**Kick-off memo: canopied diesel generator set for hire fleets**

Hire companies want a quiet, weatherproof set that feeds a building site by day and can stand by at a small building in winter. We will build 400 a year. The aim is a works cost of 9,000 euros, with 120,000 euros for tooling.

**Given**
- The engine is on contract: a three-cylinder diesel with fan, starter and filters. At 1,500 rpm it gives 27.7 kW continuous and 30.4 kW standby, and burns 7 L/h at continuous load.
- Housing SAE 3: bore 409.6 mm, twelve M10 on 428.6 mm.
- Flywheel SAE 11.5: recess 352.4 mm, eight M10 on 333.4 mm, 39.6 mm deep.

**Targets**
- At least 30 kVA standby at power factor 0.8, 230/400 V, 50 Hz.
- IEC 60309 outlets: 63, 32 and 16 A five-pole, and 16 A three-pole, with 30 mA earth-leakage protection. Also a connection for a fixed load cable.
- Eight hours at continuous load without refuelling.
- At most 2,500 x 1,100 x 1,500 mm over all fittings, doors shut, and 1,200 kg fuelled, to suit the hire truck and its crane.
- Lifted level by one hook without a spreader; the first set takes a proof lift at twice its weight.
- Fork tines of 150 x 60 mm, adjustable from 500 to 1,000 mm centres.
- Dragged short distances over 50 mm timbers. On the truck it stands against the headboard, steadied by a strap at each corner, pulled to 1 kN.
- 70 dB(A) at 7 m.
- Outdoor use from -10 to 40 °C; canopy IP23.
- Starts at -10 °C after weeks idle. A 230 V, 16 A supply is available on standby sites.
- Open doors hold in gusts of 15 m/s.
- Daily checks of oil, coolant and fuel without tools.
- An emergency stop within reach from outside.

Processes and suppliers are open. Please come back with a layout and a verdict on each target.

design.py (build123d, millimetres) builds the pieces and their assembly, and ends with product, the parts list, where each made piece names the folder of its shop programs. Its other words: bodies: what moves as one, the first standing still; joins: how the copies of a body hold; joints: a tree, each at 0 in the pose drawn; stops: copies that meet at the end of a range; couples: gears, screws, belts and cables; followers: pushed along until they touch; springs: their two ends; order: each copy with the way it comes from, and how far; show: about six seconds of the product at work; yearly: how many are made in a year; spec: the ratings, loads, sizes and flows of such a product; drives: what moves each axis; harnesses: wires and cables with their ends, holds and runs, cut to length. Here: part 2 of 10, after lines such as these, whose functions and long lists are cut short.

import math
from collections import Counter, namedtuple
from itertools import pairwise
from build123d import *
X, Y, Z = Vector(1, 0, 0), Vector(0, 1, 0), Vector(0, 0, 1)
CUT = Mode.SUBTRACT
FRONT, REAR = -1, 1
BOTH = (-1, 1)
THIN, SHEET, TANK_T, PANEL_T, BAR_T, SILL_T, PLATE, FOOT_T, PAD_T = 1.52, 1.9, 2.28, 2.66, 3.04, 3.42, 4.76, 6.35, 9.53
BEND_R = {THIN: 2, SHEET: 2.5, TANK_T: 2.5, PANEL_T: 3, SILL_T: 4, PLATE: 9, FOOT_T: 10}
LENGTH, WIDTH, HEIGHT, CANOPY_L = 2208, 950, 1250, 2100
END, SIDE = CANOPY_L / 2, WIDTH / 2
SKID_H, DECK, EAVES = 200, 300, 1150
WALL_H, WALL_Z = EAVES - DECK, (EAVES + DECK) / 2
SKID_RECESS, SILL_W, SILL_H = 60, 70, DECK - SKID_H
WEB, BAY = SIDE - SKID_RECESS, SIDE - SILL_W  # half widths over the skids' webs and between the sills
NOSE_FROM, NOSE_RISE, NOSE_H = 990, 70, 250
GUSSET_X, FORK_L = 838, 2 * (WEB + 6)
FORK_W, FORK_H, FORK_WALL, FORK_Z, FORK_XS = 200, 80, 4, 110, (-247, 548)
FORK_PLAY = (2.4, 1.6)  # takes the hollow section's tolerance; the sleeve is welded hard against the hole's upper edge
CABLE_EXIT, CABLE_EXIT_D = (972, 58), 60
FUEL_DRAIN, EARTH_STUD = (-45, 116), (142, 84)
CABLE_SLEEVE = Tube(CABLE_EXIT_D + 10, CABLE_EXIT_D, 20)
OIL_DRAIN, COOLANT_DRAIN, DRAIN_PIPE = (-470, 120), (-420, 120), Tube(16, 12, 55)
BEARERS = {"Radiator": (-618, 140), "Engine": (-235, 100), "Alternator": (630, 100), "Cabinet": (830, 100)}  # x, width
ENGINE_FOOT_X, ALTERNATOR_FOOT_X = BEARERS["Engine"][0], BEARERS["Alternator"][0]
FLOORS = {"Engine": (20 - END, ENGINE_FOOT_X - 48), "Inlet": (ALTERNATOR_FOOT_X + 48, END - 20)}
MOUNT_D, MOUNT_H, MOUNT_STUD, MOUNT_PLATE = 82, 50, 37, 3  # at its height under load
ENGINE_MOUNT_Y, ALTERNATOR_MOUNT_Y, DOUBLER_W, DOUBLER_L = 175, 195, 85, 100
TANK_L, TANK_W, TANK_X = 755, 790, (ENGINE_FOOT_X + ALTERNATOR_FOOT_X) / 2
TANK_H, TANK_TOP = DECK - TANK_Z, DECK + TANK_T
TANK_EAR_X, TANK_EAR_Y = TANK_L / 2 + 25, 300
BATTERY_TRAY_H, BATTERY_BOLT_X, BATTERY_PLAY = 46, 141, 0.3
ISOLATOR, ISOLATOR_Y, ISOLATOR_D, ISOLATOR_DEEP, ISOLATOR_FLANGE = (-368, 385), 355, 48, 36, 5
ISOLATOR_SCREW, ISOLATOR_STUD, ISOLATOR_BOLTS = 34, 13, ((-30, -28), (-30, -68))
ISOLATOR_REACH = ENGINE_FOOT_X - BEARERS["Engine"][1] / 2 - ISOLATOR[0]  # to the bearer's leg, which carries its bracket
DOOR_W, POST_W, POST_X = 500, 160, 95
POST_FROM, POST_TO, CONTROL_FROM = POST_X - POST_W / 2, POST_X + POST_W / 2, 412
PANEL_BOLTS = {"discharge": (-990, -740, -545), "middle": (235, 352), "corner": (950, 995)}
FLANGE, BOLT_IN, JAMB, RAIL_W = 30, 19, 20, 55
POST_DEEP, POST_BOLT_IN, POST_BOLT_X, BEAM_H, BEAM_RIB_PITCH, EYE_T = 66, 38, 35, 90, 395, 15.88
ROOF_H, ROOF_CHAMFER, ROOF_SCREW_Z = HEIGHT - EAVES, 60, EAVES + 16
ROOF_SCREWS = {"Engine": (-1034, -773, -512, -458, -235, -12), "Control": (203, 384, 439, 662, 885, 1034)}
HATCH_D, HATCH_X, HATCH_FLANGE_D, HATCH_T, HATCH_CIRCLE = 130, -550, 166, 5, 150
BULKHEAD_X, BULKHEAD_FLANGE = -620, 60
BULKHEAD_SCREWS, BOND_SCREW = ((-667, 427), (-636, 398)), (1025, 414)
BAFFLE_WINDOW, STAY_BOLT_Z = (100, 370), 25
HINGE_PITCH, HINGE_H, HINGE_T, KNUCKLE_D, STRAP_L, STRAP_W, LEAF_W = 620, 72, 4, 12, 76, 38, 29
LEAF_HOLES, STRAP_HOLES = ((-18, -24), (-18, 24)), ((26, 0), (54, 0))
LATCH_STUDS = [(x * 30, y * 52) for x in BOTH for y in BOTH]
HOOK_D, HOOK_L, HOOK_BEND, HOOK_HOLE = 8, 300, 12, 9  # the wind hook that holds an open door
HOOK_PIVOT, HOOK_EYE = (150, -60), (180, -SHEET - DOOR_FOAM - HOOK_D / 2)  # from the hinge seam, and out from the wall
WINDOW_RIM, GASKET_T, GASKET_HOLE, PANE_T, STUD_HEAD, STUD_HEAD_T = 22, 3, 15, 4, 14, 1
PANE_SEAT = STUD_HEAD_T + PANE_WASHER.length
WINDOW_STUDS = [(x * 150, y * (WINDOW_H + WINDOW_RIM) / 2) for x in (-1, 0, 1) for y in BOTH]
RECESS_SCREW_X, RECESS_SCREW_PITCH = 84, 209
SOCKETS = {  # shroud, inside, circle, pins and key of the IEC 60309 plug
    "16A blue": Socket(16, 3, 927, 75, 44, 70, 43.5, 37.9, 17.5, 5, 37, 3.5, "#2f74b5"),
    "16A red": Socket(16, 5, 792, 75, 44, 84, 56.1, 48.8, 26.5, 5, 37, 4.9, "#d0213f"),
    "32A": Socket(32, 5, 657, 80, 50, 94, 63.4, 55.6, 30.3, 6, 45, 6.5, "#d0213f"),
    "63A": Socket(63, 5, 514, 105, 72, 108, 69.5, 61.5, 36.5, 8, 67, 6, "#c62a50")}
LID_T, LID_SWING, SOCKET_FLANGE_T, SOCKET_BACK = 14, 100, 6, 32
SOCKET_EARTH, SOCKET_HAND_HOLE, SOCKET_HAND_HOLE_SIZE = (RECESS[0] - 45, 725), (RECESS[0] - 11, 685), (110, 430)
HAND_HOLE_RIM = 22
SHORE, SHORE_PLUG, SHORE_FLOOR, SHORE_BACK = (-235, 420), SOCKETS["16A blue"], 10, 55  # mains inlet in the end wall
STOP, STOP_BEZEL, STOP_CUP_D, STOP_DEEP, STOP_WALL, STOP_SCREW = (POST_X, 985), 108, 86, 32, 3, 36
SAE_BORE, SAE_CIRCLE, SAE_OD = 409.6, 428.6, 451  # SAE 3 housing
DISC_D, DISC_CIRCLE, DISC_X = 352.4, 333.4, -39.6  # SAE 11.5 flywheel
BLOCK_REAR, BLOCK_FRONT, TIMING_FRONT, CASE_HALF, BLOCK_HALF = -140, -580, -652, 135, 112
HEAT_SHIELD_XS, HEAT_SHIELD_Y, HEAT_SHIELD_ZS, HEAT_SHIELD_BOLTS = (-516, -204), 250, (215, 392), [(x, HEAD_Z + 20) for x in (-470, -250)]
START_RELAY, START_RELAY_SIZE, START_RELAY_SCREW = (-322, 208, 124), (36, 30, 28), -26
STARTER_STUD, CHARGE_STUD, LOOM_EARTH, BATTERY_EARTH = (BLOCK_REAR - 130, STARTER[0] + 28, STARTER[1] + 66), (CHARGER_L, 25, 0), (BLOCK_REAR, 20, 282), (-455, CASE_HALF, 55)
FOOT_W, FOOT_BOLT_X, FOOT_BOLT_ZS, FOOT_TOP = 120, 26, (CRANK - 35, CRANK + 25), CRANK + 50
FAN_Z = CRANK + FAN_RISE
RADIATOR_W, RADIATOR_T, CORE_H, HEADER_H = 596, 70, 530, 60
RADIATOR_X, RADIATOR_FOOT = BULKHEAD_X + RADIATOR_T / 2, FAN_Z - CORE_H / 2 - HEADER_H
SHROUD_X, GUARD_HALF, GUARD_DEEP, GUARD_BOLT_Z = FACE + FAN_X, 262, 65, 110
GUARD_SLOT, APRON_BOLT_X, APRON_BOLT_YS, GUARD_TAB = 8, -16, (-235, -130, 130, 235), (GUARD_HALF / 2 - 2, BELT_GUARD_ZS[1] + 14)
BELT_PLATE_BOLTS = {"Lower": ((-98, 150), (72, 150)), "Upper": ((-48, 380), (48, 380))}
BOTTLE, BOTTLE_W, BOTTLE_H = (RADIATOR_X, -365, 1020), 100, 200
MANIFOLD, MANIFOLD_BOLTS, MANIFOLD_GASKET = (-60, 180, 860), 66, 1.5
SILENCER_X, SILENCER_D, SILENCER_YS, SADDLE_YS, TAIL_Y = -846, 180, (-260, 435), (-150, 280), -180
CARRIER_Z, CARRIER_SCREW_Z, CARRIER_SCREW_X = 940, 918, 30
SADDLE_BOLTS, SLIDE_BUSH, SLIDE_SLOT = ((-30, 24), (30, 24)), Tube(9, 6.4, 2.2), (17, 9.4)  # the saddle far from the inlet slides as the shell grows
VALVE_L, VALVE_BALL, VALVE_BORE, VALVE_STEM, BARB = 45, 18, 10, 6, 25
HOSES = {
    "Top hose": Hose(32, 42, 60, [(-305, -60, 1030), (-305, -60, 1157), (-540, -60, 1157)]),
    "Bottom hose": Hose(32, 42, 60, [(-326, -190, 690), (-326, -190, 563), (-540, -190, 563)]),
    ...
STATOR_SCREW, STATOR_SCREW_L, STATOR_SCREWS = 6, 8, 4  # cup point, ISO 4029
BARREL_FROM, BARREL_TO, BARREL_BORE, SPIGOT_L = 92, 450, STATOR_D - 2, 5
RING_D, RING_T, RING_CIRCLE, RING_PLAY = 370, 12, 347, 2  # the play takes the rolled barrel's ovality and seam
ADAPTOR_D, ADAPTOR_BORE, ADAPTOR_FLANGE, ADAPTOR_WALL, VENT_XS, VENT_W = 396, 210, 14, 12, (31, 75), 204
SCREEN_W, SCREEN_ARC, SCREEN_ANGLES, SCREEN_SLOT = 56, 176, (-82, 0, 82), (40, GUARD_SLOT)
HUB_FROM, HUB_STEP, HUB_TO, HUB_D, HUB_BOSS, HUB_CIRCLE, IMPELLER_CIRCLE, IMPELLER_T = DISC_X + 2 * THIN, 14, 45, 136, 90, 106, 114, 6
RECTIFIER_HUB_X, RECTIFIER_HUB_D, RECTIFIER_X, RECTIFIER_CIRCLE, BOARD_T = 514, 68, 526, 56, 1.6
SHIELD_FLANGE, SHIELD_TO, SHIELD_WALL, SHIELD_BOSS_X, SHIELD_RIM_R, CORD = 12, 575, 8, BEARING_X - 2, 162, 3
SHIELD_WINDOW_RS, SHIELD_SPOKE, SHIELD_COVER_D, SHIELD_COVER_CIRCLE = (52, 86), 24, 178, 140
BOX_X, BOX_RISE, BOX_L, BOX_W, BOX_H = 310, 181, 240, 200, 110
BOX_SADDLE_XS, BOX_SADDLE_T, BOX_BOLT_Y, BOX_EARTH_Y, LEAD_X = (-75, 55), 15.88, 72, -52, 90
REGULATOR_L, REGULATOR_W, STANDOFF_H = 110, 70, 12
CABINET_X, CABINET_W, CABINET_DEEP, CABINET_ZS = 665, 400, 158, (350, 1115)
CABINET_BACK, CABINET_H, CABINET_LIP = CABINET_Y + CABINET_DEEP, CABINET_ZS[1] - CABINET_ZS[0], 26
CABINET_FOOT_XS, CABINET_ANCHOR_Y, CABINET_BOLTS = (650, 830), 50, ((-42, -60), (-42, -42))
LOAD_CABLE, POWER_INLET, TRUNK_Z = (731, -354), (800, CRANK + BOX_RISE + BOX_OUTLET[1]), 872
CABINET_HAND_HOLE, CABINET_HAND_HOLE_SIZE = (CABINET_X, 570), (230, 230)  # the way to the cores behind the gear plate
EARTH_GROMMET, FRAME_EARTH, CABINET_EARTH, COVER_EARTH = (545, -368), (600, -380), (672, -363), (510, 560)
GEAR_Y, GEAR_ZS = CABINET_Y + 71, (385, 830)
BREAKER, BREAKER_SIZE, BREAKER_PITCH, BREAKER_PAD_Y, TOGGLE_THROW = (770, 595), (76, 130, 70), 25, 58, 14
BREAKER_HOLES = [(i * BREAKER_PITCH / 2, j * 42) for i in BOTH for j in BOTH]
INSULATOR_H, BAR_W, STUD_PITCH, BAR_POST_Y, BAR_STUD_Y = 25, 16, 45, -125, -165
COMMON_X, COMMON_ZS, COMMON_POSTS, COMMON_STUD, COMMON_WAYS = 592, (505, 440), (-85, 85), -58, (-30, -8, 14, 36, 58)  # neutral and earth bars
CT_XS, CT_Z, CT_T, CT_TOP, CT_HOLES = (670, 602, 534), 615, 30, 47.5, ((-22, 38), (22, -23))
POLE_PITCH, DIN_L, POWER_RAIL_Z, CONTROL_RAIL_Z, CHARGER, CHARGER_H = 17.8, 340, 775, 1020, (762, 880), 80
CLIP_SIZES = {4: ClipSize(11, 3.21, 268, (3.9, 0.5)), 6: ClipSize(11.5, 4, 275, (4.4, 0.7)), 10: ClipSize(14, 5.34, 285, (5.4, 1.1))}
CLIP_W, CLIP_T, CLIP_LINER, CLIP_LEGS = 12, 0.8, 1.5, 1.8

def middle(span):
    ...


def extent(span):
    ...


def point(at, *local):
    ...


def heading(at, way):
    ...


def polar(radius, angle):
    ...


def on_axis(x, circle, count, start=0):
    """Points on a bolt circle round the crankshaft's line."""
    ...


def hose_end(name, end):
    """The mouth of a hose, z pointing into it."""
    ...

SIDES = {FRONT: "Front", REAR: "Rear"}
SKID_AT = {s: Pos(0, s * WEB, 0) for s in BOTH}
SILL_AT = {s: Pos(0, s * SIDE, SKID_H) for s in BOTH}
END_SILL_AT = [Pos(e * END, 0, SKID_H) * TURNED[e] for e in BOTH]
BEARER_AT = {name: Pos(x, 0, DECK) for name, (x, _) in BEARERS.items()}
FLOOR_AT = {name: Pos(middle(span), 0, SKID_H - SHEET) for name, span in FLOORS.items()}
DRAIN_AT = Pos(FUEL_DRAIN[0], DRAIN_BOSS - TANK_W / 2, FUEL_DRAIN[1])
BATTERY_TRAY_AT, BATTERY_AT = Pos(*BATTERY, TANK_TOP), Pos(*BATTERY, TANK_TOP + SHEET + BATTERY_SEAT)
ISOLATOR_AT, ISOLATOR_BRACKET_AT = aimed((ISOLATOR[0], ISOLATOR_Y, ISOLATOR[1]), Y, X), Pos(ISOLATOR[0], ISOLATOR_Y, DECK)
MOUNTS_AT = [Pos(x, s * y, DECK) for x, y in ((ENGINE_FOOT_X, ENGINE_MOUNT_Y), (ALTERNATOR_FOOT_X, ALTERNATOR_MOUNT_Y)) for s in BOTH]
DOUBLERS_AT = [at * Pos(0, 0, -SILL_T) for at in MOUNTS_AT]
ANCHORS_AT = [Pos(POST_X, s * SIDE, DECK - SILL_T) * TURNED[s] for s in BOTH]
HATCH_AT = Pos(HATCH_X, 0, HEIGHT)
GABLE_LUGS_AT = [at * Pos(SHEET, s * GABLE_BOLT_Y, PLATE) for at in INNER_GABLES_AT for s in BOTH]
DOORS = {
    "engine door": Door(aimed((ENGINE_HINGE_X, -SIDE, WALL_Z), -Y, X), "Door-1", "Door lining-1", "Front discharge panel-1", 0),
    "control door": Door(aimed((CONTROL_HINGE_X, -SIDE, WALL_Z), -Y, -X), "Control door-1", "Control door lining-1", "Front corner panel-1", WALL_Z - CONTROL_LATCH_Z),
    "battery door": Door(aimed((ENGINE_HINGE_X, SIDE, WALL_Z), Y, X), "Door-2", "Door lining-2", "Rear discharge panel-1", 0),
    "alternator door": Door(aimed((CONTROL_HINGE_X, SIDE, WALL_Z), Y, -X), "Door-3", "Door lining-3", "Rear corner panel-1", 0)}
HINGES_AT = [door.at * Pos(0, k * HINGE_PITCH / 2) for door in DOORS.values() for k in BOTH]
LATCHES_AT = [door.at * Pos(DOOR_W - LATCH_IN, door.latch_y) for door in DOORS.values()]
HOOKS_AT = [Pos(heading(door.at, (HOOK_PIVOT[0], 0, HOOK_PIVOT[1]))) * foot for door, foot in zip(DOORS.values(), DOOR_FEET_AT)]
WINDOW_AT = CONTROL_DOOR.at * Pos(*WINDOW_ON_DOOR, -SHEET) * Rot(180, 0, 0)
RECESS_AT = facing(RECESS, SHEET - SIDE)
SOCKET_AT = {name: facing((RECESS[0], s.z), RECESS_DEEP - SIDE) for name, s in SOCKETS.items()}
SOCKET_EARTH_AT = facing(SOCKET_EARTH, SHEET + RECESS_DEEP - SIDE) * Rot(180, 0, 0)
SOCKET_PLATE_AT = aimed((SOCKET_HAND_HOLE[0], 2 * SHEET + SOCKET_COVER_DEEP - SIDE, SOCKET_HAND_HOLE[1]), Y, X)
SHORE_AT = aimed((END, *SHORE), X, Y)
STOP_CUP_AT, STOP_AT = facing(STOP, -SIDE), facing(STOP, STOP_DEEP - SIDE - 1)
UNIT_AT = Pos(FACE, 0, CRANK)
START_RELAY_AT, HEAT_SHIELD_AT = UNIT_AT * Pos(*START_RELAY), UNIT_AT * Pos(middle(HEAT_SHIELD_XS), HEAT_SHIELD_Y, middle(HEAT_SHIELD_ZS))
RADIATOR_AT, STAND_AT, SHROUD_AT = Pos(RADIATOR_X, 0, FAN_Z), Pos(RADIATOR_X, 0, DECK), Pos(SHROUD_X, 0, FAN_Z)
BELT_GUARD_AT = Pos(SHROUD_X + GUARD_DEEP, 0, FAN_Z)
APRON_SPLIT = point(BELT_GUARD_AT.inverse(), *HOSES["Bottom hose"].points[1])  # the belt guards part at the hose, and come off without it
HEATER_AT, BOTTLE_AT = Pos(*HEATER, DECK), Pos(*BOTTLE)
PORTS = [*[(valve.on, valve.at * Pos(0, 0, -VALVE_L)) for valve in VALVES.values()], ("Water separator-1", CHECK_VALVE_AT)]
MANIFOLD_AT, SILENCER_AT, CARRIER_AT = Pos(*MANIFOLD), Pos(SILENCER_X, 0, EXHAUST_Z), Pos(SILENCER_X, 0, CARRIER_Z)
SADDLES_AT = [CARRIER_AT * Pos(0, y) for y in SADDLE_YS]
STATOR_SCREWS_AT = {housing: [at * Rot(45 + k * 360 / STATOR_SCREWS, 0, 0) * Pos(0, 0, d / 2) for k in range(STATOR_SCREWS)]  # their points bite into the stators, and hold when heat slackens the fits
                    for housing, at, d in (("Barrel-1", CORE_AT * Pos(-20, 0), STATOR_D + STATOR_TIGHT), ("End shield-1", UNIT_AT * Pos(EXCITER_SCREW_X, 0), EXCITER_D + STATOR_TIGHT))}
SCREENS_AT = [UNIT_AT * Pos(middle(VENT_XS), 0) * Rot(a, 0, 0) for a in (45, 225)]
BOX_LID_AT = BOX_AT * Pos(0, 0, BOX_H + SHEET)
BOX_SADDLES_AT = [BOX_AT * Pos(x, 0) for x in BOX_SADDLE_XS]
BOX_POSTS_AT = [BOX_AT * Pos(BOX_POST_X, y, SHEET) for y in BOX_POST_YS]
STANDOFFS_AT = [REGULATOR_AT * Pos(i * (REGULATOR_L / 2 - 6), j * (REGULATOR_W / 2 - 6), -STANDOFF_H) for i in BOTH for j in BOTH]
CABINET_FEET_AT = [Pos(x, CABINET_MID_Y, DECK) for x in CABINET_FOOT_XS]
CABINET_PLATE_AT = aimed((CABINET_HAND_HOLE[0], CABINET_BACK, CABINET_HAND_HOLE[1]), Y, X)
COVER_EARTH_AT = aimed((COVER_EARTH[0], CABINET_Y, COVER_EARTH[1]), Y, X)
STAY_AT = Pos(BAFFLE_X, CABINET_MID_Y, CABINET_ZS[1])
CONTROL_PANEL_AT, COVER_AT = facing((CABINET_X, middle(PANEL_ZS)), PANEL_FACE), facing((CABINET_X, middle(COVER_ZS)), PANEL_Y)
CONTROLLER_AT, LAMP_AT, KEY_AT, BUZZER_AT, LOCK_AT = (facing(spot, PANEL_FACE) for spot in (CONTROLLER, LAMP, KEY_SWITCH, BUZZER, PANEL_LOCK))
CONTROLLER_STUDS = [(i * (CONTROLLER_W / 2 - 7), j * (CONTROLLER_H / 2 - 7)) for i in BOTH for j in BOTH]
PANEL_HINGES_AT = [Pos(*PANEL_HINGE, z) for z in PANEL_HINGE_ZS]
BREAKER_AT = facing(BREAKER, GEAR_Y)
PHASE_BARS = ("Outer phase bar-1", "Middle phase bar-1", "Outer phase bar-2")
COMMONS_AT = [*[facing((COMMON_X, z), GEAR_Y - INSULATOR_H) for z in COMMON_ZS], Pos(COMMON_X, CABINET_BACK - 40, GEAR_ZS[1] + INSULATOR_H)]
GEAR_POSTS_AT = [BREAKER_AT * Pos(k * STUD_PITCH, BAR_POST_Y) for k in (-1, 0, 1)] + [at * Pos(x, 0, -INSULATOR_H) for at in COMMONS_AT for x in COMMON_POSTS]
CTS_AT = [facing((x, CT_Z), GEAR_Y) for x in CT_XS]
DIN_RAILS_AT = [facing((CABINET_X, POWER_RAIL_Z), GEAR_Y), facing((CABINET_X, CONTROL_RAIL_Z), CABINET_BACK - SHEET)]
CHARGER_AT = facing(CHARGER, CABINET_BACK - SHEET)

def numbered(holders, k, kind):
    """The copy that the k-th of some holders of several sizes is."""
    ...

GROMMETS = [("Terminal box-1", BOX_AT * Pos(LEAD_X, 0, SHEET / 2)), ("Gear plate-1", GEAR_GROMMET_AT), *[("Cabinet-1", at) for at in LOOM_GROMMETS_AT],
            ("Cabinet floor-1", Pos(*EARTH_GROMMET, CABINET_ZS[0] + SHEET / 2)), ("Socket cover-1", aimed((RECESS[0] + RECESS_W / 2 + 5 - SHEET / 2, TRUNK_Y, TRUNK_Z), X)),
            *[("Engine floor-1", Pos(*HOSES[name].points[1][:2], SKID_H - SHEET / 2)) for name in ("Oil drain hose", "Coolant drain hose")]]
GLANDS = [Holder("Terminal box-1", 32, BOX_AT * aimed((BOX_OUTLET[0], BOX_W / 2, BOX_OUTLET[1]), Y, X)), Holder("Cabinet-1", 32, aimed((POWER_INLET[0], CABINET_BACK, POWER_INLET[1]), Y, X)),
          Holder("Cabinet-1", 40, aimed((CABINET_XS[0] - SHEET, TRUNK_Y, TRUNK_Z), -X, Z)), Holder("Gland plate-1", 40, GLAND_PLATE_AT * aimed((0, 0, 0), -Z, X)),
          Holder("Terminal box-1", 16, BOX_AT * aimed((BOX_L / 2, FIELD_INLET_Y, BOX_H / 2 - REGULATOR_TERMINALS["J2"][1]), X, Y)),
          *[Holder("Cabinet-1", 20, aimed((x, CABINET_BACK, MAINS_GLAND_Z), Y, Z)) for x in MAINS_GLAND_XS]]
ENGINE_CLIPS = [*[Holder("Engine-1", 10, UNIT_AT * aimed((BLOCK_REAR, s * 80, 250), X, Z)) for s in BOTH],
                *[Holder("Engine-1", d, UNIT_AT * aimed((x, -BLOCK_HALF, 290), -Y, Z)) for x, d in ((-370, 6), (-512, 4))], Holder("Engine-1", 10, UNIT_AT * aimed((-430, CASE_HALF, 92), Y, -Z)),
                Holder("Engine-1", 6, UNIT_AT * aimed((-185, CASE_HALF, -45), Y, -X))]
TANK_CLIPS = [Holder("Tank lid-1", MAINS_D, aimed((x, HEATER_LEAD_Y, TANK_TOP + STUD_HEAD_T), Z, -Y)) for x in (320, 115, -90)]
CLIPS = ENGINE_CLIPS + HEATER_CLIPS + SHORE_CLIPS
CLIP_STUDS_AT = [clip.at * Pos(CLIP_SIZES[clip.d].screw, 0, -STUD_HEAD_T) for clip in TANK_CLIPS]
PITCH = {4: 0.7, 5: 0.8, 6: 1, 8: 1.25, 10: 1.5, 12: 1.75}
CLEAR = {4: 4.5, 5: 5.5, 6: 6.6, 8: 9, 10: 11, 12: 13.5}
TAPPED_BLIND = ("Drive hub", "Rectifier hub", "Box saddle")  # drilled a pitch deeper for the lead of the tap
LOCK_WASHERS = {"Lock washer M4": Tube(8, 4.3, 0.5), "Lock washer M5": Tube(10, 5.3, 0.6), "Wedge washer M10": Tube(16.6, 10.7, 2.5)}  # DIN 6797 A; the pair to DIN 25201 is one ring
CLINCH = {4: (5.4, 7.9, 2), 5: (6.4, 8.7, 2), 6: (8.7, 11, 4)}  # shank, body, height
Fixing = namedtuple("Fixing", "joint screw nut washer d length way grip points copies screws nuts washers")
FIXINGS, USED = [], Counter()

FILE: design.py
def fix(joint, screw, nut, way, grip, points, *copies, washer=None):
    """Screws whose heads, or their washers, bear at points and go along way through the copies; the nut, or the last copy's thread, begins grip further on.
    Without a screw, the first copy has studs."""
    d, _, length = (screw or nut).split(" M")[1].partition("x")
    lift = LOCK_WASHERS[washer].length if washer else 0
    names = [[f"{piece}-{USED[piece] + k + 1}" for k in range(len(points))] if piece else [] for piece in (screw, nut, washer)]
    USED.update(dict.fromkeys((screw, nut, washer), len(points)))
    FIXINGS.append(Fixing(joint, screw, nut, washer, int(d), int(length or 0), way, grip + lift, [Vector(p) - way * lift for p in points], copies, *names))


def hardware(name):
    """The screws, nuts and washers of a screwed joint."""
    return [copy for f in FIXINGS if f.joint == name for copy in f.screws + f.nuts + f.washers]


M6, BUTTON_M6 = ("Bolt M6x12", "Clinch nut M6"), ("Button screw M6x12", "Clinch nut M6")

for k, (e, bearer) in enumerate(zip(BOTH, ("Engine bearer-1", "Alternator bearer-1"))):
    fix("tank", *M6, -Z, TANK_T + SILL_T, [(TANK_X + e * TANK_EAR_X, s * TANK_EAR_Y, TANK_TOP) for s in BOTH], "Tank lid-1", bearer)
    for n in (2 * k + 1, 2 * k + 2):
        fix("mounts", None, "Nut M12", -Z, SILL_T + FOOT_T, [MOUNTS_AT[n - 1].position], f"Mount lower plate-{n}", bearer, f"Mount doubler-{n}")
        fix("power unit", None, "Nut M12", Z, FOOT_T, [point(MOUNTS_AT[n - 1], 0, 0, MOUNT_H)], f"Mount upper plate-{n}", "Alternator cradle-1" if k else f"Engine foot-{n}")
fix("earth stud", "Bolt M10x25", "Nut M10", -Y, PLATE, [(EARTH_STUD[0], PLATE - WEB, EARTH_STUD[1])], "Front skid-1")
fix("battery", *M6, -Z, 2 * SHEET, [point(BATTERY_TRAY_AT, e * BATTERY_BOLT_X, 0, BATTERY_TRAY_H + SHEET) for e in BOTH], "Battery strap-1", "Battery tray-1")
fix("isolator bracket", *M6, X, 2 * SILL_T, [point(ISOLATOR_BRACKET_AT, ISOLATOR_REACH - SILL_T, *p) for p in ISOLATOR_BOLTS], "Isolator bracket-1", "Engine bearer-1")
fix("isolator", "Button screw M5x16", "Clinch nut M5", -Y, ISOLATOR_FLANGE + SILL_T, [point(ISOLATOR_AT, 0, k * ISOLATOR_SCREW, ISOLATOR_FLANGE) for k in BOTH], "Battery isolator-1", "Isolator bracket-1")
fix("heater", *M6, -Z, 3 + SILL_T, [point(HEATER_AT, e * 32, 0, 3) for e in BOTH], "Coolant heater-1", "Engine bearer-1")

for n, (s, side) in enumerate(SIDES.items(), 1):
    line, post_line = s * (SIDE - BOLT_IN), s * (SIDE - POST_BOLT_IN)
    for name, xs in PANEL_BOLTS.items():
        panel, rail = f"{side} {name} panel-1", f"{side} {'engine' if name == 'discharge' else 'control'} rail-1"
        fix(panel, *M6, -Z, SHEET + SILL_T, [(x, line, DECK + SHEET) for x in xs], panel, f"{side} sill-1")
        fix(rail, *M6, -Z, 2 * SHEET, [(x, line, EAVES + SHEET) for x in xs], rail, panel)
    for name, xs in ROOF_SCREWS.items():
        fix("roofs", *BUTTON_M6, Y * -s, 2 * SHEET, [(x, s * SIDE, ROOF_SCREW_Z) for x in xs], f"{name} roof-1", f"{side} {name.lower()} rail-1")
    for e, wall, name in ((-1, "Discharge end wall-1", "discharge"), (1, "Inlet end wall-1", "corner")):
        fix(wall, *M6, Y * s, 2 * SHEET, [(e * (END - BOLT_IN), s * (SIDE - FLANGE - SHEET), WALL_Z + k * 365) for k in (-1, 0, 1)], wall, f"{side} {name} panel-1")
    fix("middle panels", *M6, -X, SHEET + SILL_T, [(POST_TO + SHEET, line, WALL_Z + k * 370) for k in BOTH], f"{side} middle panel-1", f"{side} post-1")
    fix("posts", "Bolt M12x40", "Weld nut M12", -Z, PAD_T + SILL_T + FOOT_T, [(POST_X + e * POST_BOLT_X, post_line, DECK + PAD_T) for e in BOTH], f"Post pad-{n}", f"{side} sill-1", f"Post anchor-{n}")
    fix("beam", "Bolt M12x40", "Nut M12", -Z, 2 * PAD_T + PLATE, [(POST_X + e * POST_BOLT_X, post_line, EAVES + PLATE + PAD_T) for e in BOTH], f"Beam cap-{n}", "Lifting beam-1", f"Post pad-{n + 2}")
    fix(f"{side} discharge side", *BUTTON_M6, Y * -s, 2 * SHEET, [(x, s * SIDE, z) for x, z in BULKHEAD_SCREWS], f"{side} discharge panel-1", "Bulkhead-1")
    fix(f"{side} discharge side", *BUTTON_M6, Y * -s, 2 * SHEET, [(SILENCER_X + e * CARRIER_SCREW_X, s * SIDE, CARRIER_SCREW_Z) for e in BOTH], f"{side} discharge panel-1", "Silencer carrier-1")
    fix("engine feet", "Bolt M12x25", None, Y * -s, FOOT_T, [(ENGINE_FOOT_X + e * FOOT_BOLT_X, s * (CASE_HALF + FOOT_T), z) for e in BOTH for z in FOOT_BOLT_ZS], f"Engine foot-{n}", "Engine-1")
    fix("shroud", "Bolt M6x12", None, Y * -s, THIN, [(RADIATOR_X + 20, s * (RADIATOR_W / 2 + THIN), FAN_Z + k * 130) for k in BOTH], "Fan shroud-1", "Radiator-1")
    fix("fan guards", *M6, -X, 2 * THIN, [(SHROUD_X + THIN, s * (GUARD_HALF + 17), FAN_Z + k * 220) for k in BOTH], f"Fan guard-{n}", "Fan shroud-1")
    fix("belt guards", *M6, Y * -s, 2 * THIN, [(SHROUD_X + GUARD_DEEP - 22, s * (GUARD_HALF + THIN), FAN_Z + k * GUARD_BOLT_Z) for k in BOTH], f"{side} belt guard-1", f"Fan guard-{n}")
    fix("belt guards", *M6, -X, 2 * THIN, [point(BELT_GUARD_AT, THIN, s * GUARD_TAB[0], GUARD_TAB[1])], f"{side} belt guard-1", f"Fan guard-{n}")
for n, p in enumerate(SADDLE_BOLTS, 1):
    fix("silencer", *M6, Z, SLIDE_BUSH.length + SILL_T, [point(SADDLES_AT[0], *p, -SLIDE_BUSH.length)], f"Slide bush-{n}", "Silencer saddle-1")
    fix("silencer", *M6, Z, SHEET + SILL_T, [point(SADDLES_AT[1], *p, -SHEET)], "Silencer carrier-1", "Silencer saddle-2")
for n, (e, wall) in enumerate(zip(BOTH, ("Discharge end wall-1", "Inlet end wall-1")), 1):
    fix(wall, *M6, -Z, SHEET + SILL_T, [(e * (END - BOLT_IN), k * 330, DECK + SHEET) for k in (-1, 0, 1)], wall, f"End sill-{n}")
for n, at in enumerate(GABLE_LUGS_AT, 1):
    fix("roofs", *M6, -Z, SHEET + PLATE, [point(at, 28, 0, SHEET)], f"Gable lug-{n}", "Lifting beam-1")
fix("roofs", *BUTTON_M6, -Z, 2 * SHEET, [(BULKHEAD_X - BULKHEAD_FLANGE / 2, s * 250, HEIGHT) for s in BOTH], "Engine roof-1", "Bulkhead-1")
fix("hatch", "Pan screw M4x12", "Clinch nut M4", -Z, HATCH_T + SHEET, [point(HATCH_AT, *polar(HATCH_CIRCLE / 2, 45 + 90 * k), HATCH_T) for k in range(4)], "Hatch ring-1", "Engine roof-1")
fix("bond", *BUTTON_M6, Y, SHEET, [(BOND_SCREW[0], -SIDE, BOND_SCREW[1])], "Front corner panel-1")  # a spare earth point
fix("bulkhead", *M6, -Z, SHEET + SILL_T, [(BULKHEAD_X - 35, k * 330, DECK + SHEET) for k in (-1, 0, 1)], "Bulkhead-1", "Radiator bearer-1")
fix("bulkhead", "Bolt M8x16", None, X, SHEET, [(BULKHEAD_X - SHEET, s * (RADIATOR_W / 2 - 15), FAN_Z + k * 230) for s in BOTH for k in BOTH], "Bulkhead-1", "Radiator-1")
fix("stand", *M6, -Z, 2 * SILL_T, [point(STAND_AT, 0, s * 285, SILL_T) for s in BOTH], "Radiator stand-1", "Radiator bearer-1")
fix("radiator", "Bolt M8x16", None, Z, SILL_T, [(RADIATOR_X, s * 215, RADIATOR_FOOT - SILL_T) for s in BOTH], "Radiator stand-1", "Radiator-1")
fix("bottle", *M6, -X, 3 + SHEET, [point(BOTTLE_AT, 3 - RADIATOR_T / 2, -28, k * (BOTTLE_H / 2 + 13)) for k in BOTH], "Expansion bottle-1", "Bulkhead-1")
for y in APRON_BOLT_YS:
    fix("belt guards", *M6, Z, 2 * THIN, [point(BELT_GUARD_AT, APRON_BOLT_X, y, -GUARD_HALF - THIN)], f"{SIDES[BOTH[y > APRON_SPLIT.Y]]} belt guard-1", f"Fan guard-{1 + (y > 0)}")
for name, spots in BELT_PLATE_BOLTS.items():
    fix("belt plates", "Bolt M6x12", None, X, THIN, [point(UNIT_AT, TIMING_FRONT - THIN, *p) for p in spots], f"{name} belt plate-1", "Engine-1")
fix("exhaust", "Stainless bolt M8x25", None, -Z, PAD_T + MANIFOLD_GASKET, [point(MANIFOLD_AT, i * MANIFOLD_BOLTS / 2, j * MANIFOLD_BOLTS / 2, PAD_T) for i in BOTH for j in BOTH], "Exhaust flange-1", "Exhaust gasket-1", "Exhaust manifold-1")
fix("heat shield", "Stainless bolt M8x16", None, -Y, THIN, [point(UNIT_AT, x, HEAT_SHIELD_Y, z) for x, z in HEAT_SHIELD_BOLTS], "Heat shield-1", "Exhaust manifold-1")
fix("start relay", "Button screw M5x10", None, -Z, 2, [point(START_RELAY_AT, 0, START_RELAY_SCREW, 2)], "Start relay-1", "Starter motor-1", washer="Lock washer M5")

for k, (name, door) in enumerate(DOORS.items()):
    inward = heading(door.at, -Z)
    for n in (2 * k + 1, 2 * k + 2):
        fix(f"{name} fittings", "Button screw M5x16", "Nut M5", inward, HINGE_T + SHEET, [point(HINGES_AT[n - 1], *p, HINGE_T) for p in STRAP_HOLES], f"Hinge strap-{n}", door.leaf)
        fix(name, "Button screw M5x10", "Clinch nut M5", inward, HINGE_T + SHEET, [point(HINGES_AT[n - 1], *p, HINGE_T) for p in LEAF_HOLES], f"Hinge leaf-{n}", door.panel)
    fix(f"{name} fittings", None, "Nut M5", inward, SHEET, [point(LATCHES_AT[k], *p) for p in LATCH_STUDS], f"Latch pan-{k + 1}")
fix("window", None, "Nut M5", Y, PANE_SEAT + PANE_T + SHEET, [point(WINDOW_AT, *p) for p in WINDOW_STUDS], "Weld stud-1", "Window gasket-1", "Window pane-1", "Window frame-1")
fix("socket box", "Button screw M5x10", "Clinch nut M5", Y, 3 * SHEET, [point(RECESS_AT, e * RECESS_SCREW_X, (k - 1.5) * RECESS_SCREW_PITCH, SHEET) for e in BOTH for k in (1, 2)], "Front middle panel-1", "Socket frame-1", "Socket cover-1")
fix("socket frame", "Button screw M5x10", "Clinch nut M5", Y, 2 * SHEET, [point(RECESS_AT, e * RECESS_SCREW_X, (k - 1.5) * RECESS_SCREW_PITCH, SHEET) for e in BOTH for k in (0, 3)], "Front middle panel-1", "Socket frame-1")
for name, at, socket, *pair in [*[("sockets", SOCKET_AT[name], s, f"Socket {name}-1", "Socket box-1") for name, s in SOCKETS.items()], ("shore inlet", SHORE_AT, SHORE_PLUG, "Shore inlet-1", "Inlet end wall-1")]:
    corner = socket.flange / 2 - 6
    fix(name, "Pan screw M4x12", "Clinch nut M4", heading(at, -Z), SOCKET_FLANGE_T + SHEET, [point(at, i * corner, j * corner, SOCKET_FLANGE_T) for i in BOTH for j in BOTH], *pair)
fix("stop cup", "Pan screw M4x12", "Clinch nut M4", Y, STOP_WALL + SILL_T, [point(STOP_CUP_AT, i * STOP_SCREW, j * STOP_SCREW, STOP_WALL) for i in BOTH for j in BOTH], "Stop cup-1", "Front post-1")

fix("housing", "Bolt M10x30", None, -X, ADAPTOR_FLANGE, on_axis(ADAPTOR_FLANGE, SAE_CIRCLE, 12, 15), "Adaptor-1", "Engine-1")
fix("flywheel", "Cap screw M10x20", None, -X, 2 * THIN, on_axis(HUB_FROM, DISC_CIRCLE, 8, 22.5), "Drive disc-2", "Drive disc-1", "Crankshaft-1", washer="Wedge washer M10")
fix("discs", "Bolt M12x25", None, X, FOOT_T + 2 * THIN, on_axis(DISC_X - FOOT_T, HUB_CIRCLE, 6), "Disc clamp ring-1", "Drive disc-1", "Drive disc-2", "Drive hub-1")
fix("impeller", "Bolt M8x16", None, -X, IMPELLER_T, on_axis(HUB_STEP + IMPELLER_T, IMPELLER_CIRCLE, 6, 30), "Impeller-1", "Drive hub-1")
fix("adaptor", "Bolt M8x25", None, X, ADAPTOR_WALL, on_axis(BARREL_FROM - ADAPTOR_WALL, RING_CIRCLE, 8), "Adaptor-1", "Barrel ring-1")
fix("end shield", "Bolt M8x25", None, -X, SHIELD_FLANGE, on_axis(BARREL_TO + SHIELD_FLANGE, RING_CIRCLE, 8), "End shield-1", "Barrel ring-2")
fix("diode cover", "Button screw M5x10", None, -X, THIN, on_axis(SHIELD_TO + THIN, SHIELD_COVER_CIRCLE, 4), "Diode cover-1", "End shield-1", washer="Lock washer M5")
fix("rectifier", "Pan screw M4x8", None, -X, BOARD_T, on_axis(RECTIFIER_X + BOARD_T, RECTIFIER_CIRCLE, 3), "Rectifier board-1", "Rectifier hub-1", washer="Lock washer M4")
for n in (1, 2):
    for angle in SCREEN_ANGLES:
        fix("screens", "Button screw M5x10", None, heading(SCREENS_AT[n - 1], (0, *polar(-1, angle))), THIN, [point(SCREENS_AT[n - 1], 0, *polar(ADAPTOR_D / 2 + THIN, angle))], f"Vent screen-{n}", "Adaptor-1", washer="Lock washer M5")
    fix("terminal box", "Bolt M6x12", None, -Z, SHEET, [point(BOX_SADDLES_AT[n - 1], 0, s * BOX_BOLT_Y, SHEET) for s in BOTH], "Terminal box-1", f"Box saddle-{n}")
fix("terminal box", "Bolt M6x12", None, -Z, SHEET, [point(BOX_SADDLES_AT[0], 0, BOX_EARTH_Y, SHEET)], "Terminal box-1", "Box saddle-1")  # earth terminal of the barrel
fix("box lid", *M6, -Z, 2 * SHEET, [point(BOX_LID_AT, e * 80, s * (BOX_W / 2 + 13), 0) for e in BOTH for s in BOTH], "Terminal box lid-1", "Terminal box-1")
for n, at in enumerate(STANDOFFS_AT, 1):
    fix("regulator", "Pan screw M4x8", None, -X, BOARD_T, [point(at, 0, 0, STANDOFF_H + BOARD_T)], "Regulator board-1", f"Standoff-{n}", washer="Lock washer M4")
for n, at in enumerate(BOX_POSTS_AT, len(GEAR_POSTS_AT) + 1):
    fix("box posts", "Bolt M6x10", None, Z, SHEET, [point(at, 0, 0, -SHEET)], "Terminal box-1", f"Insulator-{n}")
    fix("box posts", "Bolt M6x10", None, -Z, 0, [point(at, 0, 0, INSULATOR_H)], f"Insulator-{n}")

for n, at in enumerate(CABINET_FEET_AT, 1):
    fix("cabinet feet", *M6, -Z, 2 * SILL_T, [point(at, 0, s * CABINET_ANCHOR_Y, SILL_T) for s in BOTH], f"Cabinet foot-{n}", ("Alternator bearer-1", "Cabinet bearer-1")[n - 1])
    fix("cabinet", *M6, -Z, SHEET + SILL_T, [point(at, *p, CABINET_ZS[0] - DECK + SHEET) for p in CABINET_BOLTS], "Cabinet floor-1", f"Cabinet foot-{n}")
fix("stay", *M6, -Z, SHEET + SILL_T, [point(STAY_AT, -60, 0, SILL_T)], "Cabinet stay-1", "Cabinet top-1")
fix("stay", *M6, X, SHEET + SILL_T, [point(STAY_AT, -SILL_T, 0, STAY_BOLT_Z)], "Cabinet stay-1", "Inlet baffle-1")
fix("gear plate", *M6, -Y, 2 * SHEET, [(CABINET_X + e * 120, CABINET_BACK, middle(GEAR_ZS) + k * (extent(GEAR_ZS) / 2 - BOLT_IN)) for e in BOTH for k in BOTH], "Cabinet-1", "Gear plate-1")
for n, at in enumerate(PANEL_HINGES_AT, 1):
    fix("panel hinges", "Pan screw M4x8", "Clinch nut M4", Y, 2 + PANEL_T, [point(at, -37, 1, k * 15) for k in BOTH], f"Panel hinge flap-{n}", "Control panel-1")
    fix("control panel", "Pan screw M4x8", "Clinch nut M4", -X, 2 + SHEET, [point(at, -1, 22, k * 15) for k in BOTH], f"Panel hinge leaf-{n}", "Cabinet-1")
fix("cover", "Button screw M5x10", "Clinch nut M5", Y, 2 * SHEET, [point(COVER_AT, e * (CABINET_W / 2 - 15), k * 200, 0) for e in BOTH for k in BOTH], "Breaker cover-1", "Cabinet-1")
fix("breaker", "Pan screw M5x30", "Clinch nut M5", Y, INSULATOR_H + SHEET, [point(BREAKER_AT, *p, INSULATOR_H) for p in BREAKER_HOLES], "Main breaker-1", "Gear plate-1")
for n, at in enumerate(GEAR_POSTS_AT, 1):
    fix("gear posts", "Bolt M6x10", None, heading(at, Z), SHEET, [point(at, 0, 0, -SHEET)], "Gear plate-1", f"Insulator-{n}")
for k, bar in zip((-1, 0, 1), PHASE_BARS):
    fix("bars", "Button screw M6x12", None, Y, BAR_T, [point(BREAKER_AT, k * BREAKER_PITCH, -BREAKER_PAD_Y, INSULATOR_H + BAR_T)], bar, "Main breaker-1")
    fix("bars", "Button screw M6x12", None, Y, 0, [point(BREAKER_AT, k * BREAKER_PITCH, BREAKER_PAD_Y, INSULATOR_H)], "Main breaker-1")
    fix("bars", "Bolt M6x12", None, Y, BAR_T, [point(GEAR_POSTS_AT[k + 1], 0, 0, INSULATOR_H + BAR_T)], bar, f"Insulator-{k + 2}")
    fix(bar, "Bolt M8x25", "Nut M8", -Y, BAR_T, [point(BREAKER_AT, k * STUD_PITCH, BAR_STUD_Y, INSULATOR_H)], bar)
for n, at in enumerate(COMMONS_AT, 1):
    bar, up = f"Common bar-{n}", heading(at, Z)
    for k, x in enumerate(COMMON_POSTS):
        stack = ["Neutral link-1", bar] if k and n <= len(COMMON_ZS) else [bar]
        fix("bars", f"Bolt M6x{8 + 4 * len(stack)}", None, -up, len(stack) * BAR_T, [point(at, x, 0, len(stack) * BAR_T)], *stack, f"Insulator-{2 * n + 2 + k}")
    fix(bar, "Bolt M8x25", "Nut M8", up, BAR_T, [point(at, COMMON_STUD, 0, 0)], bar)
    fix(bar, "Button screw M5x10", "Clinch nut M5", -up, BAR_T, [point(at, x, 0, BAR_T) for x in COMMON_WAYS], bar, washer="Lock washer M5")
for n, at in enumerate(CTS_AT, 1):
    fix("transformers", "Pan screw M4x35", "Clinch nut M4", Y, CT_T + SHEET, [point(at, *p, CT_T) for p in CT_HOLES], f"Current transformer-{n}", "Gear plate-1")
for n, (at, plate) in enumerate(zip(DIN_RAILS_AT, ("Gear plate-1", "Cabinet-1")), 1):
    fix(f"DIN rail-{n}", "Button screw M5x10", "Clinch nut M5", Y, 1 + SHEET, [point(at, e * (DIN_L / 2 - 15), 0, 1) for e in BOTH], f"DIN rail-{n}", plate)
fix("charger", "Pan screw M4x8", "Clinch nut M4", Y, 2 + SHEET, [point(CHARGER_AT, e * 67, 0, 2) for e in BOTH], "Battery charger-1", "Cabinet-1")
fix("controller", None, "Nut M5", Y, PANEL_T, [point(CONTROLLER_AT, *p) for p in CONTROLLER_STUDS], "Controller-1", "Control panel-1")
fix("engine earths", "Bolt M6x12", None, -X, 0, [point(UNIT_AT, *LOOM_EARTH)], "Engine-1")
fix("engine earths", "Bolt M8x16", None, -Y, 0, [point(UNIT_AT, *BATTERY_EARTH)], "Engine-1")
fix("frame earth", *M6, -Z, SILL_T, [(*FRAME_EARTH, DECK)], "Alternator bearer-1")
fix("cabinet earth", *M6, -Z, SHEET, [(*CABINET_EARTH, CABINET_ZS[0] + SHEET)], "Cabinet floor-1")
fix("socket earth", None, "Nut M5", Y, STUD_HEAD_T, [SOCKET_EARTH_AT.position], "Earth stud-1")
fix("cover earth", None, "Nut M5", Y, STUD_HEAD_T, [COVER_EARTH_AT.position], "Earth stud-2")
for plate, at, size, wall in (("Socket back plate-1", SOCKET_PLATE_AT, SOCKET_HAND_HOLE_SIZE, "Socket cover-1"), ("Cabinet back plate-1", CABINET_PLATE_AT, CABINET_HAND_HOLE_SIZE, "Cabinet-1")):
    fix(plate, *M6, -Y, 2 * SHEET, [point(at, i * size[0] / 2, j * (size[1] + HAND_HOLE_RIM) / 2, SHEET) for i in BOTH for j in BOTH], plate, wall)
for k, clip in enumerate(CLIPS):
    if clip not in TANK_CLIPS:
        name, nut, grip = ("engine clips", None, CLIP_LEGS) if clip in ENGINE_CLIPS else ("cabinet clips", "Clinch nut M5", CLIP_LEGS + SHEET)
        fix(name, "Button screw M5x10", nut, heading(clip.at, -Z), grip, [point(clip.at, CLIP_SIZES[clip.d].screw, 0, CLIP_LEGS)], numbered(CLIPS, k, "P-clip "), clip.on, washer="Lock washer M5")
for n, at in enumerate(CLIP_STUDS_AT, 1):
    fix("tank clips", None, "Nut M5", Z, STUD_HEAD_T + CLIP_LEGS, [at.position], f"Clip stud-{n}")


# ---- Sketches
def outline(*corners):
    """A polygon; a third number rounds that corner."""
    area = sum(a[0] * b[1] - a[1] * b[0] for a, b in pairwise((*corners, corners[0])))
    with BuildSketch() as sketch:
        Polygon(*[c[:2] for c in (corners if area > 0 else corners[::-1])], align=None)
        for c in corners:
            if len(c) > 2 and c[2]:
                fillet(sketch.vertices().sort_by_distance((*c[:2], 0))[0], c[2])
    return sketch.sketch


def oblong(w, h, r=0, at=((0, 0),)):
    with BuildSketch() as sketch:
        with Locations(*at):
            RectangleRounded(w, h, r) if r else Rectangle(w, h)
    return sketch.sketch


def discs(d, at=((0, 0),), bore=0):
    with BuildSketch() as sketch:
        with Locations(*at):
            Circle(d / 2)
            if bore:
                Circle(bore / 2, mode=CUT)
    return sketch.sketch


def slots(length, width, at, angle=0):
    with BuildSketch() as sketch:
        with Locations(*at):
            SlotOverall(length, width, rotation=angle)
    return sketch.sketch


def around(shape, count, start=0):
    with BuildSketch() as sketch:
        with PolarLocations(0, count, start):
            add(shape)
    return sketch.sketch


def grid(pitch_u, pitch_v, count_u, count_v, at=(0, 0)):
    return [(at[0] + (i - (count_u - 1) / 2) * pitch_u, at[1] + (j - (count_v - 1) / 2) * pitch_v) for i in range(count_u) for j in range(count_v)]


def folded(t, *points, hand=1):
    """The section of a folded sheet: the points run along one face, with the metal on their left. hand = -1 mirrors it."""
    line = [Vector(p) for p in points]
    ways = [(b - a).normalized() for a, b in pairwise(line)]
    lefts = [Vector(-w.Y, w.X) for w in ways]
    mitres = [lefts[0], *((a + b) / (1 + a.dot(b)) for a, b in pairwise(lefts)), lefts[-1]]
    turns = [0, *(math.copysign(1, a.cross(b).Z) for a, b in pairwise(ways)), 0]
    near = [(hand * p.X, p.Y, turn and BEND_R[t] + t * (turn > 0)) for p, turn in zip(line, turns)]
    far = [(hand * (p + m * t).X, (p + m * t).Y, turn and BEND_R[t] + t * (turn < 0)) for p, m, turn in zip(line, mitres, turns)]
    return outline(*near, *far[::-1])


def heel(t):
    """How far a square bend reaches from the outer face."""
    return BEND_R[t] + t


# ---- Features, added to the part that is being built
def prism(section, axis, start, end, mode=Mode.ADD):
    """Extrudes a section along X (drawn in y, z), Y (x, z) or Z (x, y)."""
    plane = Plane.YZ.offset(start) if axis.X else Plane.XZ.offset(-start) if axis.Y else Plane.XY.offset(start)
    extrude(plane * section, amount=end - start, dir=axis, mode=mode)

def block(xs, ys, zs, r=0, mode=Mode.ADD):
    """A block between limits, its edges rounded to r."""
    solid = Solid.make_box(*(abs(extent(span)) for span in (xs, ys, zs)), Plane((min(xs), min(ys), min(zs))))
    add(solid.fillet(r, solid.edges()) if r else solid, mode=mode)


def about(width, centre=0):
    return centre - width / 2, centre + width / 2


def rod(d, start, way, length, mode=Mode.ADD):
    add(Solid.make_cylinder(d / 2, length, Plane(start, z_dir=way)), mode=mode)


def turned(axis, *profile, at=(0, 0, 0), mode=Mode.ADD):
    """Revolves a profile of (place along the axis, radius)."""
    revolve(Plane(at, x_dir=axis, z_dir=Y if axis.Z else Z) * outline(*profile), Axis(at, axis), mode=mode)


def pipe(points, outside, bore, bend, origin=(0, 0, 0)):
    points = [Vector(p) - Vector(origin) for p in points]
    with BuildLine() as path:
        FilletPolyline(*points, radius=bend)
    sweep(Plane(points[0], z_dir=points[1] - points[0]) * discs(outside, bore=bore), path.wire())


def tray(t, inward, across, w, h, flanges, at=(0, 0, 0)):
    """A sheet of w (along across) by h over its outer faces, its outer face centred on at.
    Each flange is (side, depth) or (side, depth, lip); a lip turns in over the sheet, or outward if negative."""
    along = inward.cross(across)
    sides = [across, -across, along, -along]
    flat = [size / 2 - heel(t) * any(f[0] == side for f in flanges) for side, size in zip(sides, (w, w, h, h))]
    extrude(Plane(at, across, inward) * outline((-flat[1], -flat[3]), (flat[0], -flat[3]), (flat[0], flat[2]), (-flat[1], flat[2])), amount=t, dir=inward)
    for side, depth, *lip in flanges:
        root, run = flat[sides.index(side)], side.cross(inward)
        edge, back, ahead = root + heel(t), flat[sides.index(-run)], flat[sides.index(run)]
        top = depth - t if lip and lip[0] < 0 else depth
        section = folded(t, (root - t, 0), (edge, 0), (edge, top), *[(edge - size, top) for size in lip])
        extrude(Plane(Vector(at) - run * back, side, run) * section, amount=back + ahead, dir=run)


def fixing_holes(copy, at):
    """For each screw at this copy, in the piece's coordinates: diameter, mouth, way, depth, and whether it is tapped."""
    back = at.inverse()
    for f in FIXINGS:
        if copy in (f.copies if f.screw else f.copies[1:]):
            last, way = copy == f.copies[-1], heading(back, f.way)
            for p in f.points:
                if last and not f.nut:
                    yield f.d, point(back, *p) + way * f.grip, way, math.ceil(f.length - f.grip + (3 if copy.startswith(TAPPED_BLIND) else 2) * PITCH[f.d]), True
                else:
                    yield CLINCH[f.d][0] if last and f.nut.startswith("Clinch") else CLEAR[f.d], point(back, *p), way, f.grip + 0.5, False


def drill(copy, at):
    """The clearance, clinch, tapped, grommet and gland holes of the piece that stands at at as this copy."""
    holes = [Solid.make_cylinder(d / 2, depth + 0.5, Plane(mouth - way * 0.5, z_dir=way)) for d, mouth, way, depth, _ in fixing_holes(copy, at)]
    holes += [at.inverse() * place * Solid.make_cylinder(20, 2 * SHEET, Plane((0, 0, -SHEET))) for sheet, place in GROMMETS if sheet == copy]
    holes += [at.inverse() * gland.at * Solid.make_cylinder(gland.d / 2 + 0.2, 2 * SHEET, Plane((0, 0, -1.5 * SHEET))) for gland in GLANDS if gland.on == copy]
    add(holes, mode=CUT)


def barb(hose, end, at, root=14):
    """The hollow spigot that this end of a hose is pushed onto."""
    mouth, bore = at.inverse() * hose_end(hose, end), HOSES[hose].bore
    rod(bore, point(mouth, 0, 0, -root), heading(mouth, Z), root + BARB)
    rod(0.75 * bore, point(mouth, 0, 0, -root), heading(mouth, Z), root + BARB, CUT)


def stator_screw_holes(housing):
    """Mouth and way of the tapped holes for this housing's stator screws."""
    return [(point(UNIT_AT.inverse() * at, 0, 0, STATOR_SCREW_L), heading(at, -Z)) for at in STATOR_SCREWS_AT[housing]]


def tap_for_stator(housing):
    for mouth, way in stator_screw_holes(housing):
        rod(STATOR_SCREW, mouth, way, STATOR_SCREW_L + 1, CUT)


def valve_ports(copy, at):
    """Mouth and way of each tapped port that this copy has for a valve."""
    return [((at.inverse() * port).position, heading(at.inverse() * port, -Z)) for on, port in PORTS if on == copy]


# ---- Base
def skid(side):
    tip, slope = LENGTH / 2 - PLATE, NOSE_RISE - PLATE * (2 - math.sqrt(2))
    half = [(NOSE_FROM, heel(PLATE) + 3), (NOSE_FROM + 6, heel(PLATE) + 3), (NOSE_FROM + 6, PLATE), (tip - slope, PLATE, BEND_R[PLATE]), (tip, PLATE + slope, BEND_R[PLATE]), (tip, SKID_H)]
    with BuildPart() as part:
        prism(folded(PLATE, (-SKID_RECESS, 0), (PLATE, 0), (PLATE, SKID_H), hand=-side), X, -NOSE_FROM, NOSE_FROM)
        prism(outline(*half, *[(-x, *rest) for x, *rest in half[::-1]]), Y, 0, -side * PLATE)
        prism(oblong(FORK_W + FORK_PLAY[0], FORK_H + FORK_PLAY[1], 2 * FORK_WALL, [(x, FORK_Z - FORK_PLAY[1] / 2) for x in FORK_XS]), Y, -PLATE, PLATE, CUT)
        if side == FRONT:
            prism(discs(CABLE_SLEEVE.outside + 0.2, [CABLE_EXIT]), Y, -PLATE, PLATE, CUT)
            prism(discs(28, [FUEL_DRAIN]), Y, -PLATE, PLATE, CUT)
        else:
            prism(discs(DRAIN_PIPE.outside + 0.2, [OIL_DRAIN, COOLANT_DRAIN]), Y, -PLATE, PLATE, CUT)
        drill(f"{SIDES[side]} skid-1", SKID_AT[side])
    return part.part


def make_front_skid():
    return skid(FRONT)


def make_rear_skid():
    return skid(REAR)


def make_skid_nose():
    reach = LENGTH / 2 - NOSE_FROM
    with BuildPart() as part:
        prism(folded(PLATE, (0, 0), (reach - NOSE_RISE, 0), (reach, NOSE_RISE), (reach, NOSE_H)), Y, *about(SILL_W))
        fillet(part.edges().filter_by(Axis.X).group_by(Axis.Z)[-1], 25)
        rod(26, (reach, 0, NOSE_H - 30), -X, PLATE, CUT)
    return part.part


def make_skid_gusset():
    with BuildPart() as part:
        prism(outline((12, PLATE), (SKID_RECESS - 2, PLATE), (SKID_RECESS - 2, SKID_H), (0, SKID_H), (0, PLATE + 12)), X, *about(PLATE))
        prism(discs(30, [(SKID_RECESS / 2, SKID_H / 2)]), X, *about(PLATE), CUT)
    return part.part


def make_fork_sleeve():
    with BuildPart() as part:
        with BuildSketch(Plane.XZ):
            RectangleRounded(FORK_W, FORK_H, 2 * FORK_WALL)
            RectangleRounded(FORK_W - 2 * FORK_WALL, FORK_H - 2 * FORK_WALL, FORK_WALL, mode=CUT)
        extrude(amount=FORK_L / 2, both=True)
    return part.part


def tube(outside, bore, length):
    with BuildPart() as part:
        prism(discs(outside, bore=bore), Z, 0, length)
    return part.part


def make_cable_sleeve():
    return tube(*CABLE_SLEEVE)


def make_drain_pipe():
    return tube(*DRAIN_PIPE)


def sill_section(hand=1):
    return folded(SILL_T, (SILL_W, SILL_H), (0, SILL_H), (0, 0), (SILL_W, 0), hand=hand)


def sill(side):
    with BuildPart() as part:
        prism(sill_section(-side), X, *about(CANOPY_L - 2 * SILL_T))
        prism(discs(HOOK_HOLE, [(at.position.X, side * HOOK_PIVOT[1]) for at in HOOKS_AT if side * at.position.Y > 0]), Z, SILL_H - SILL_T, SILL_H, CUT)
        drill(f"{SIDES[side]} sill-1", SILL_AT[side])
    return part.part


def make_front_sill():
    return sill(FRONT)


def make_rear_sill():
    return sill(REAR)


def make_end_sill():
    with BuildPart() as part:
        prism(sill_section(), Y, -BAY, BAY)
        for s in BOTH:  # ears close the ends of the long sills
            block((0, SILL_T), (s * BAY, s * SIDE), (10, SILL_H - 10))
            block((0, SILL_T), (s * (BAY + 4), s * SIDE), (0, SILL_H))
        drill("End sill-1", END_SILL_AT[0])
    return part.part


def bearer(name):
    half, deep = BEARERS[name][1] / 2, SILL_H - SILL_T
    with BuildPart() as part:
        prism(folded(SILL_T, (half, -deep), (half, 0), (-half, 0), (-half, -deep)), Y, *about(WIDTH - 16))
        for s in BOTH:  # the legs run on into the sills
            block((-half, half), (s * BAY, s * SIDE), (-10, 0), mode=CUT)
        drill(f"{name} bearer-1", BEARER_AT[name])
    return part.part


def make_radiator_bearer():
    return bearer("Radiator")


def make_engine_bearer():
    return bearer("Engine")


def make_alternator_bearer():
    return bearer("Alternator")


def make_cabinet_bearer():
    return bearer("Cabinet")


def make_mount_doubler():
    """Spreads a mount's load across the bearer's web to its legs."""
    with BuildPart() as part:
        prism(oblong(DOUBLER_W, DOUBLER_L, 10), Z, -FOOT_T, 0)
        drill("Mount doubler-1", DOUBLERS_AT[0])
    return part.part


def make_post_anchor():
    half, deep = POST_BOLT_X + 40, SILL_H - 2 * SILL_T
    with BuildPart() as part:
        prism(folded(FOOT_T, (half, -deep), (half, 0), (-half, 0), (-half, -deep)), Y, 8, SILL_W)
        drill("Post anchor-1", ANCHORS_AT[0])
    return part.part


def make_engine_floor():
    with BuildPart() as part:
        prism(oblong(extent(FLOORS["Engine"]), 2 * (WEB - 5)), Z, 0, SHEET)
        drill("Engine floor-1", FLOOR_AT["Engine"])
        prism(discs(12, grid(0, 600, 1, 2, (SILENCER_X - middle(FLOORS["Engine"]), 0))), Z, 0, SHEET, CUT)  # rain drains
    return part.part


def make_inlet_floor():
    with BuildPart() as part:
        prism(oblong(extent(FLOORS["Inlet"]), 2 * (WEB - 5)), Z, 0, SHEET)
        prism(discs(62, [(LOAD_CABLE[0] - middle(FLOORS["Inlet"]), LOAD_CABLE[1])]), Z, 0, SHEET, CUT)  # the load cable's gland hangs through
    return part.part


def stop_angle(length):
    with BuildPart() as part:
        prism(folded(SHEET, (0, JAMB), (0, 0), (JAMB + 2, 0)), X, *about(length))
    return part.part


def make_door_stop():
    return stop_angle(DOOR_W - 2 * JAMB - 2)


def make_door_jamb():
    return stop_angle(WALL_H - 8)


# ---- Fuel tank and battery tray
def make_tank_shell():
    with BuildPart() as part:
        tray(TANK_T, Z, X, TANK_L, TANK_W, [(Y, TANK_H), (-Y, TANK_H)])
        rod(14, (DRAIN_AT.position.X - TANK_X, DRAIN_AT.position.Y, 0), Z, TANK_T, CUT)
    return part.part
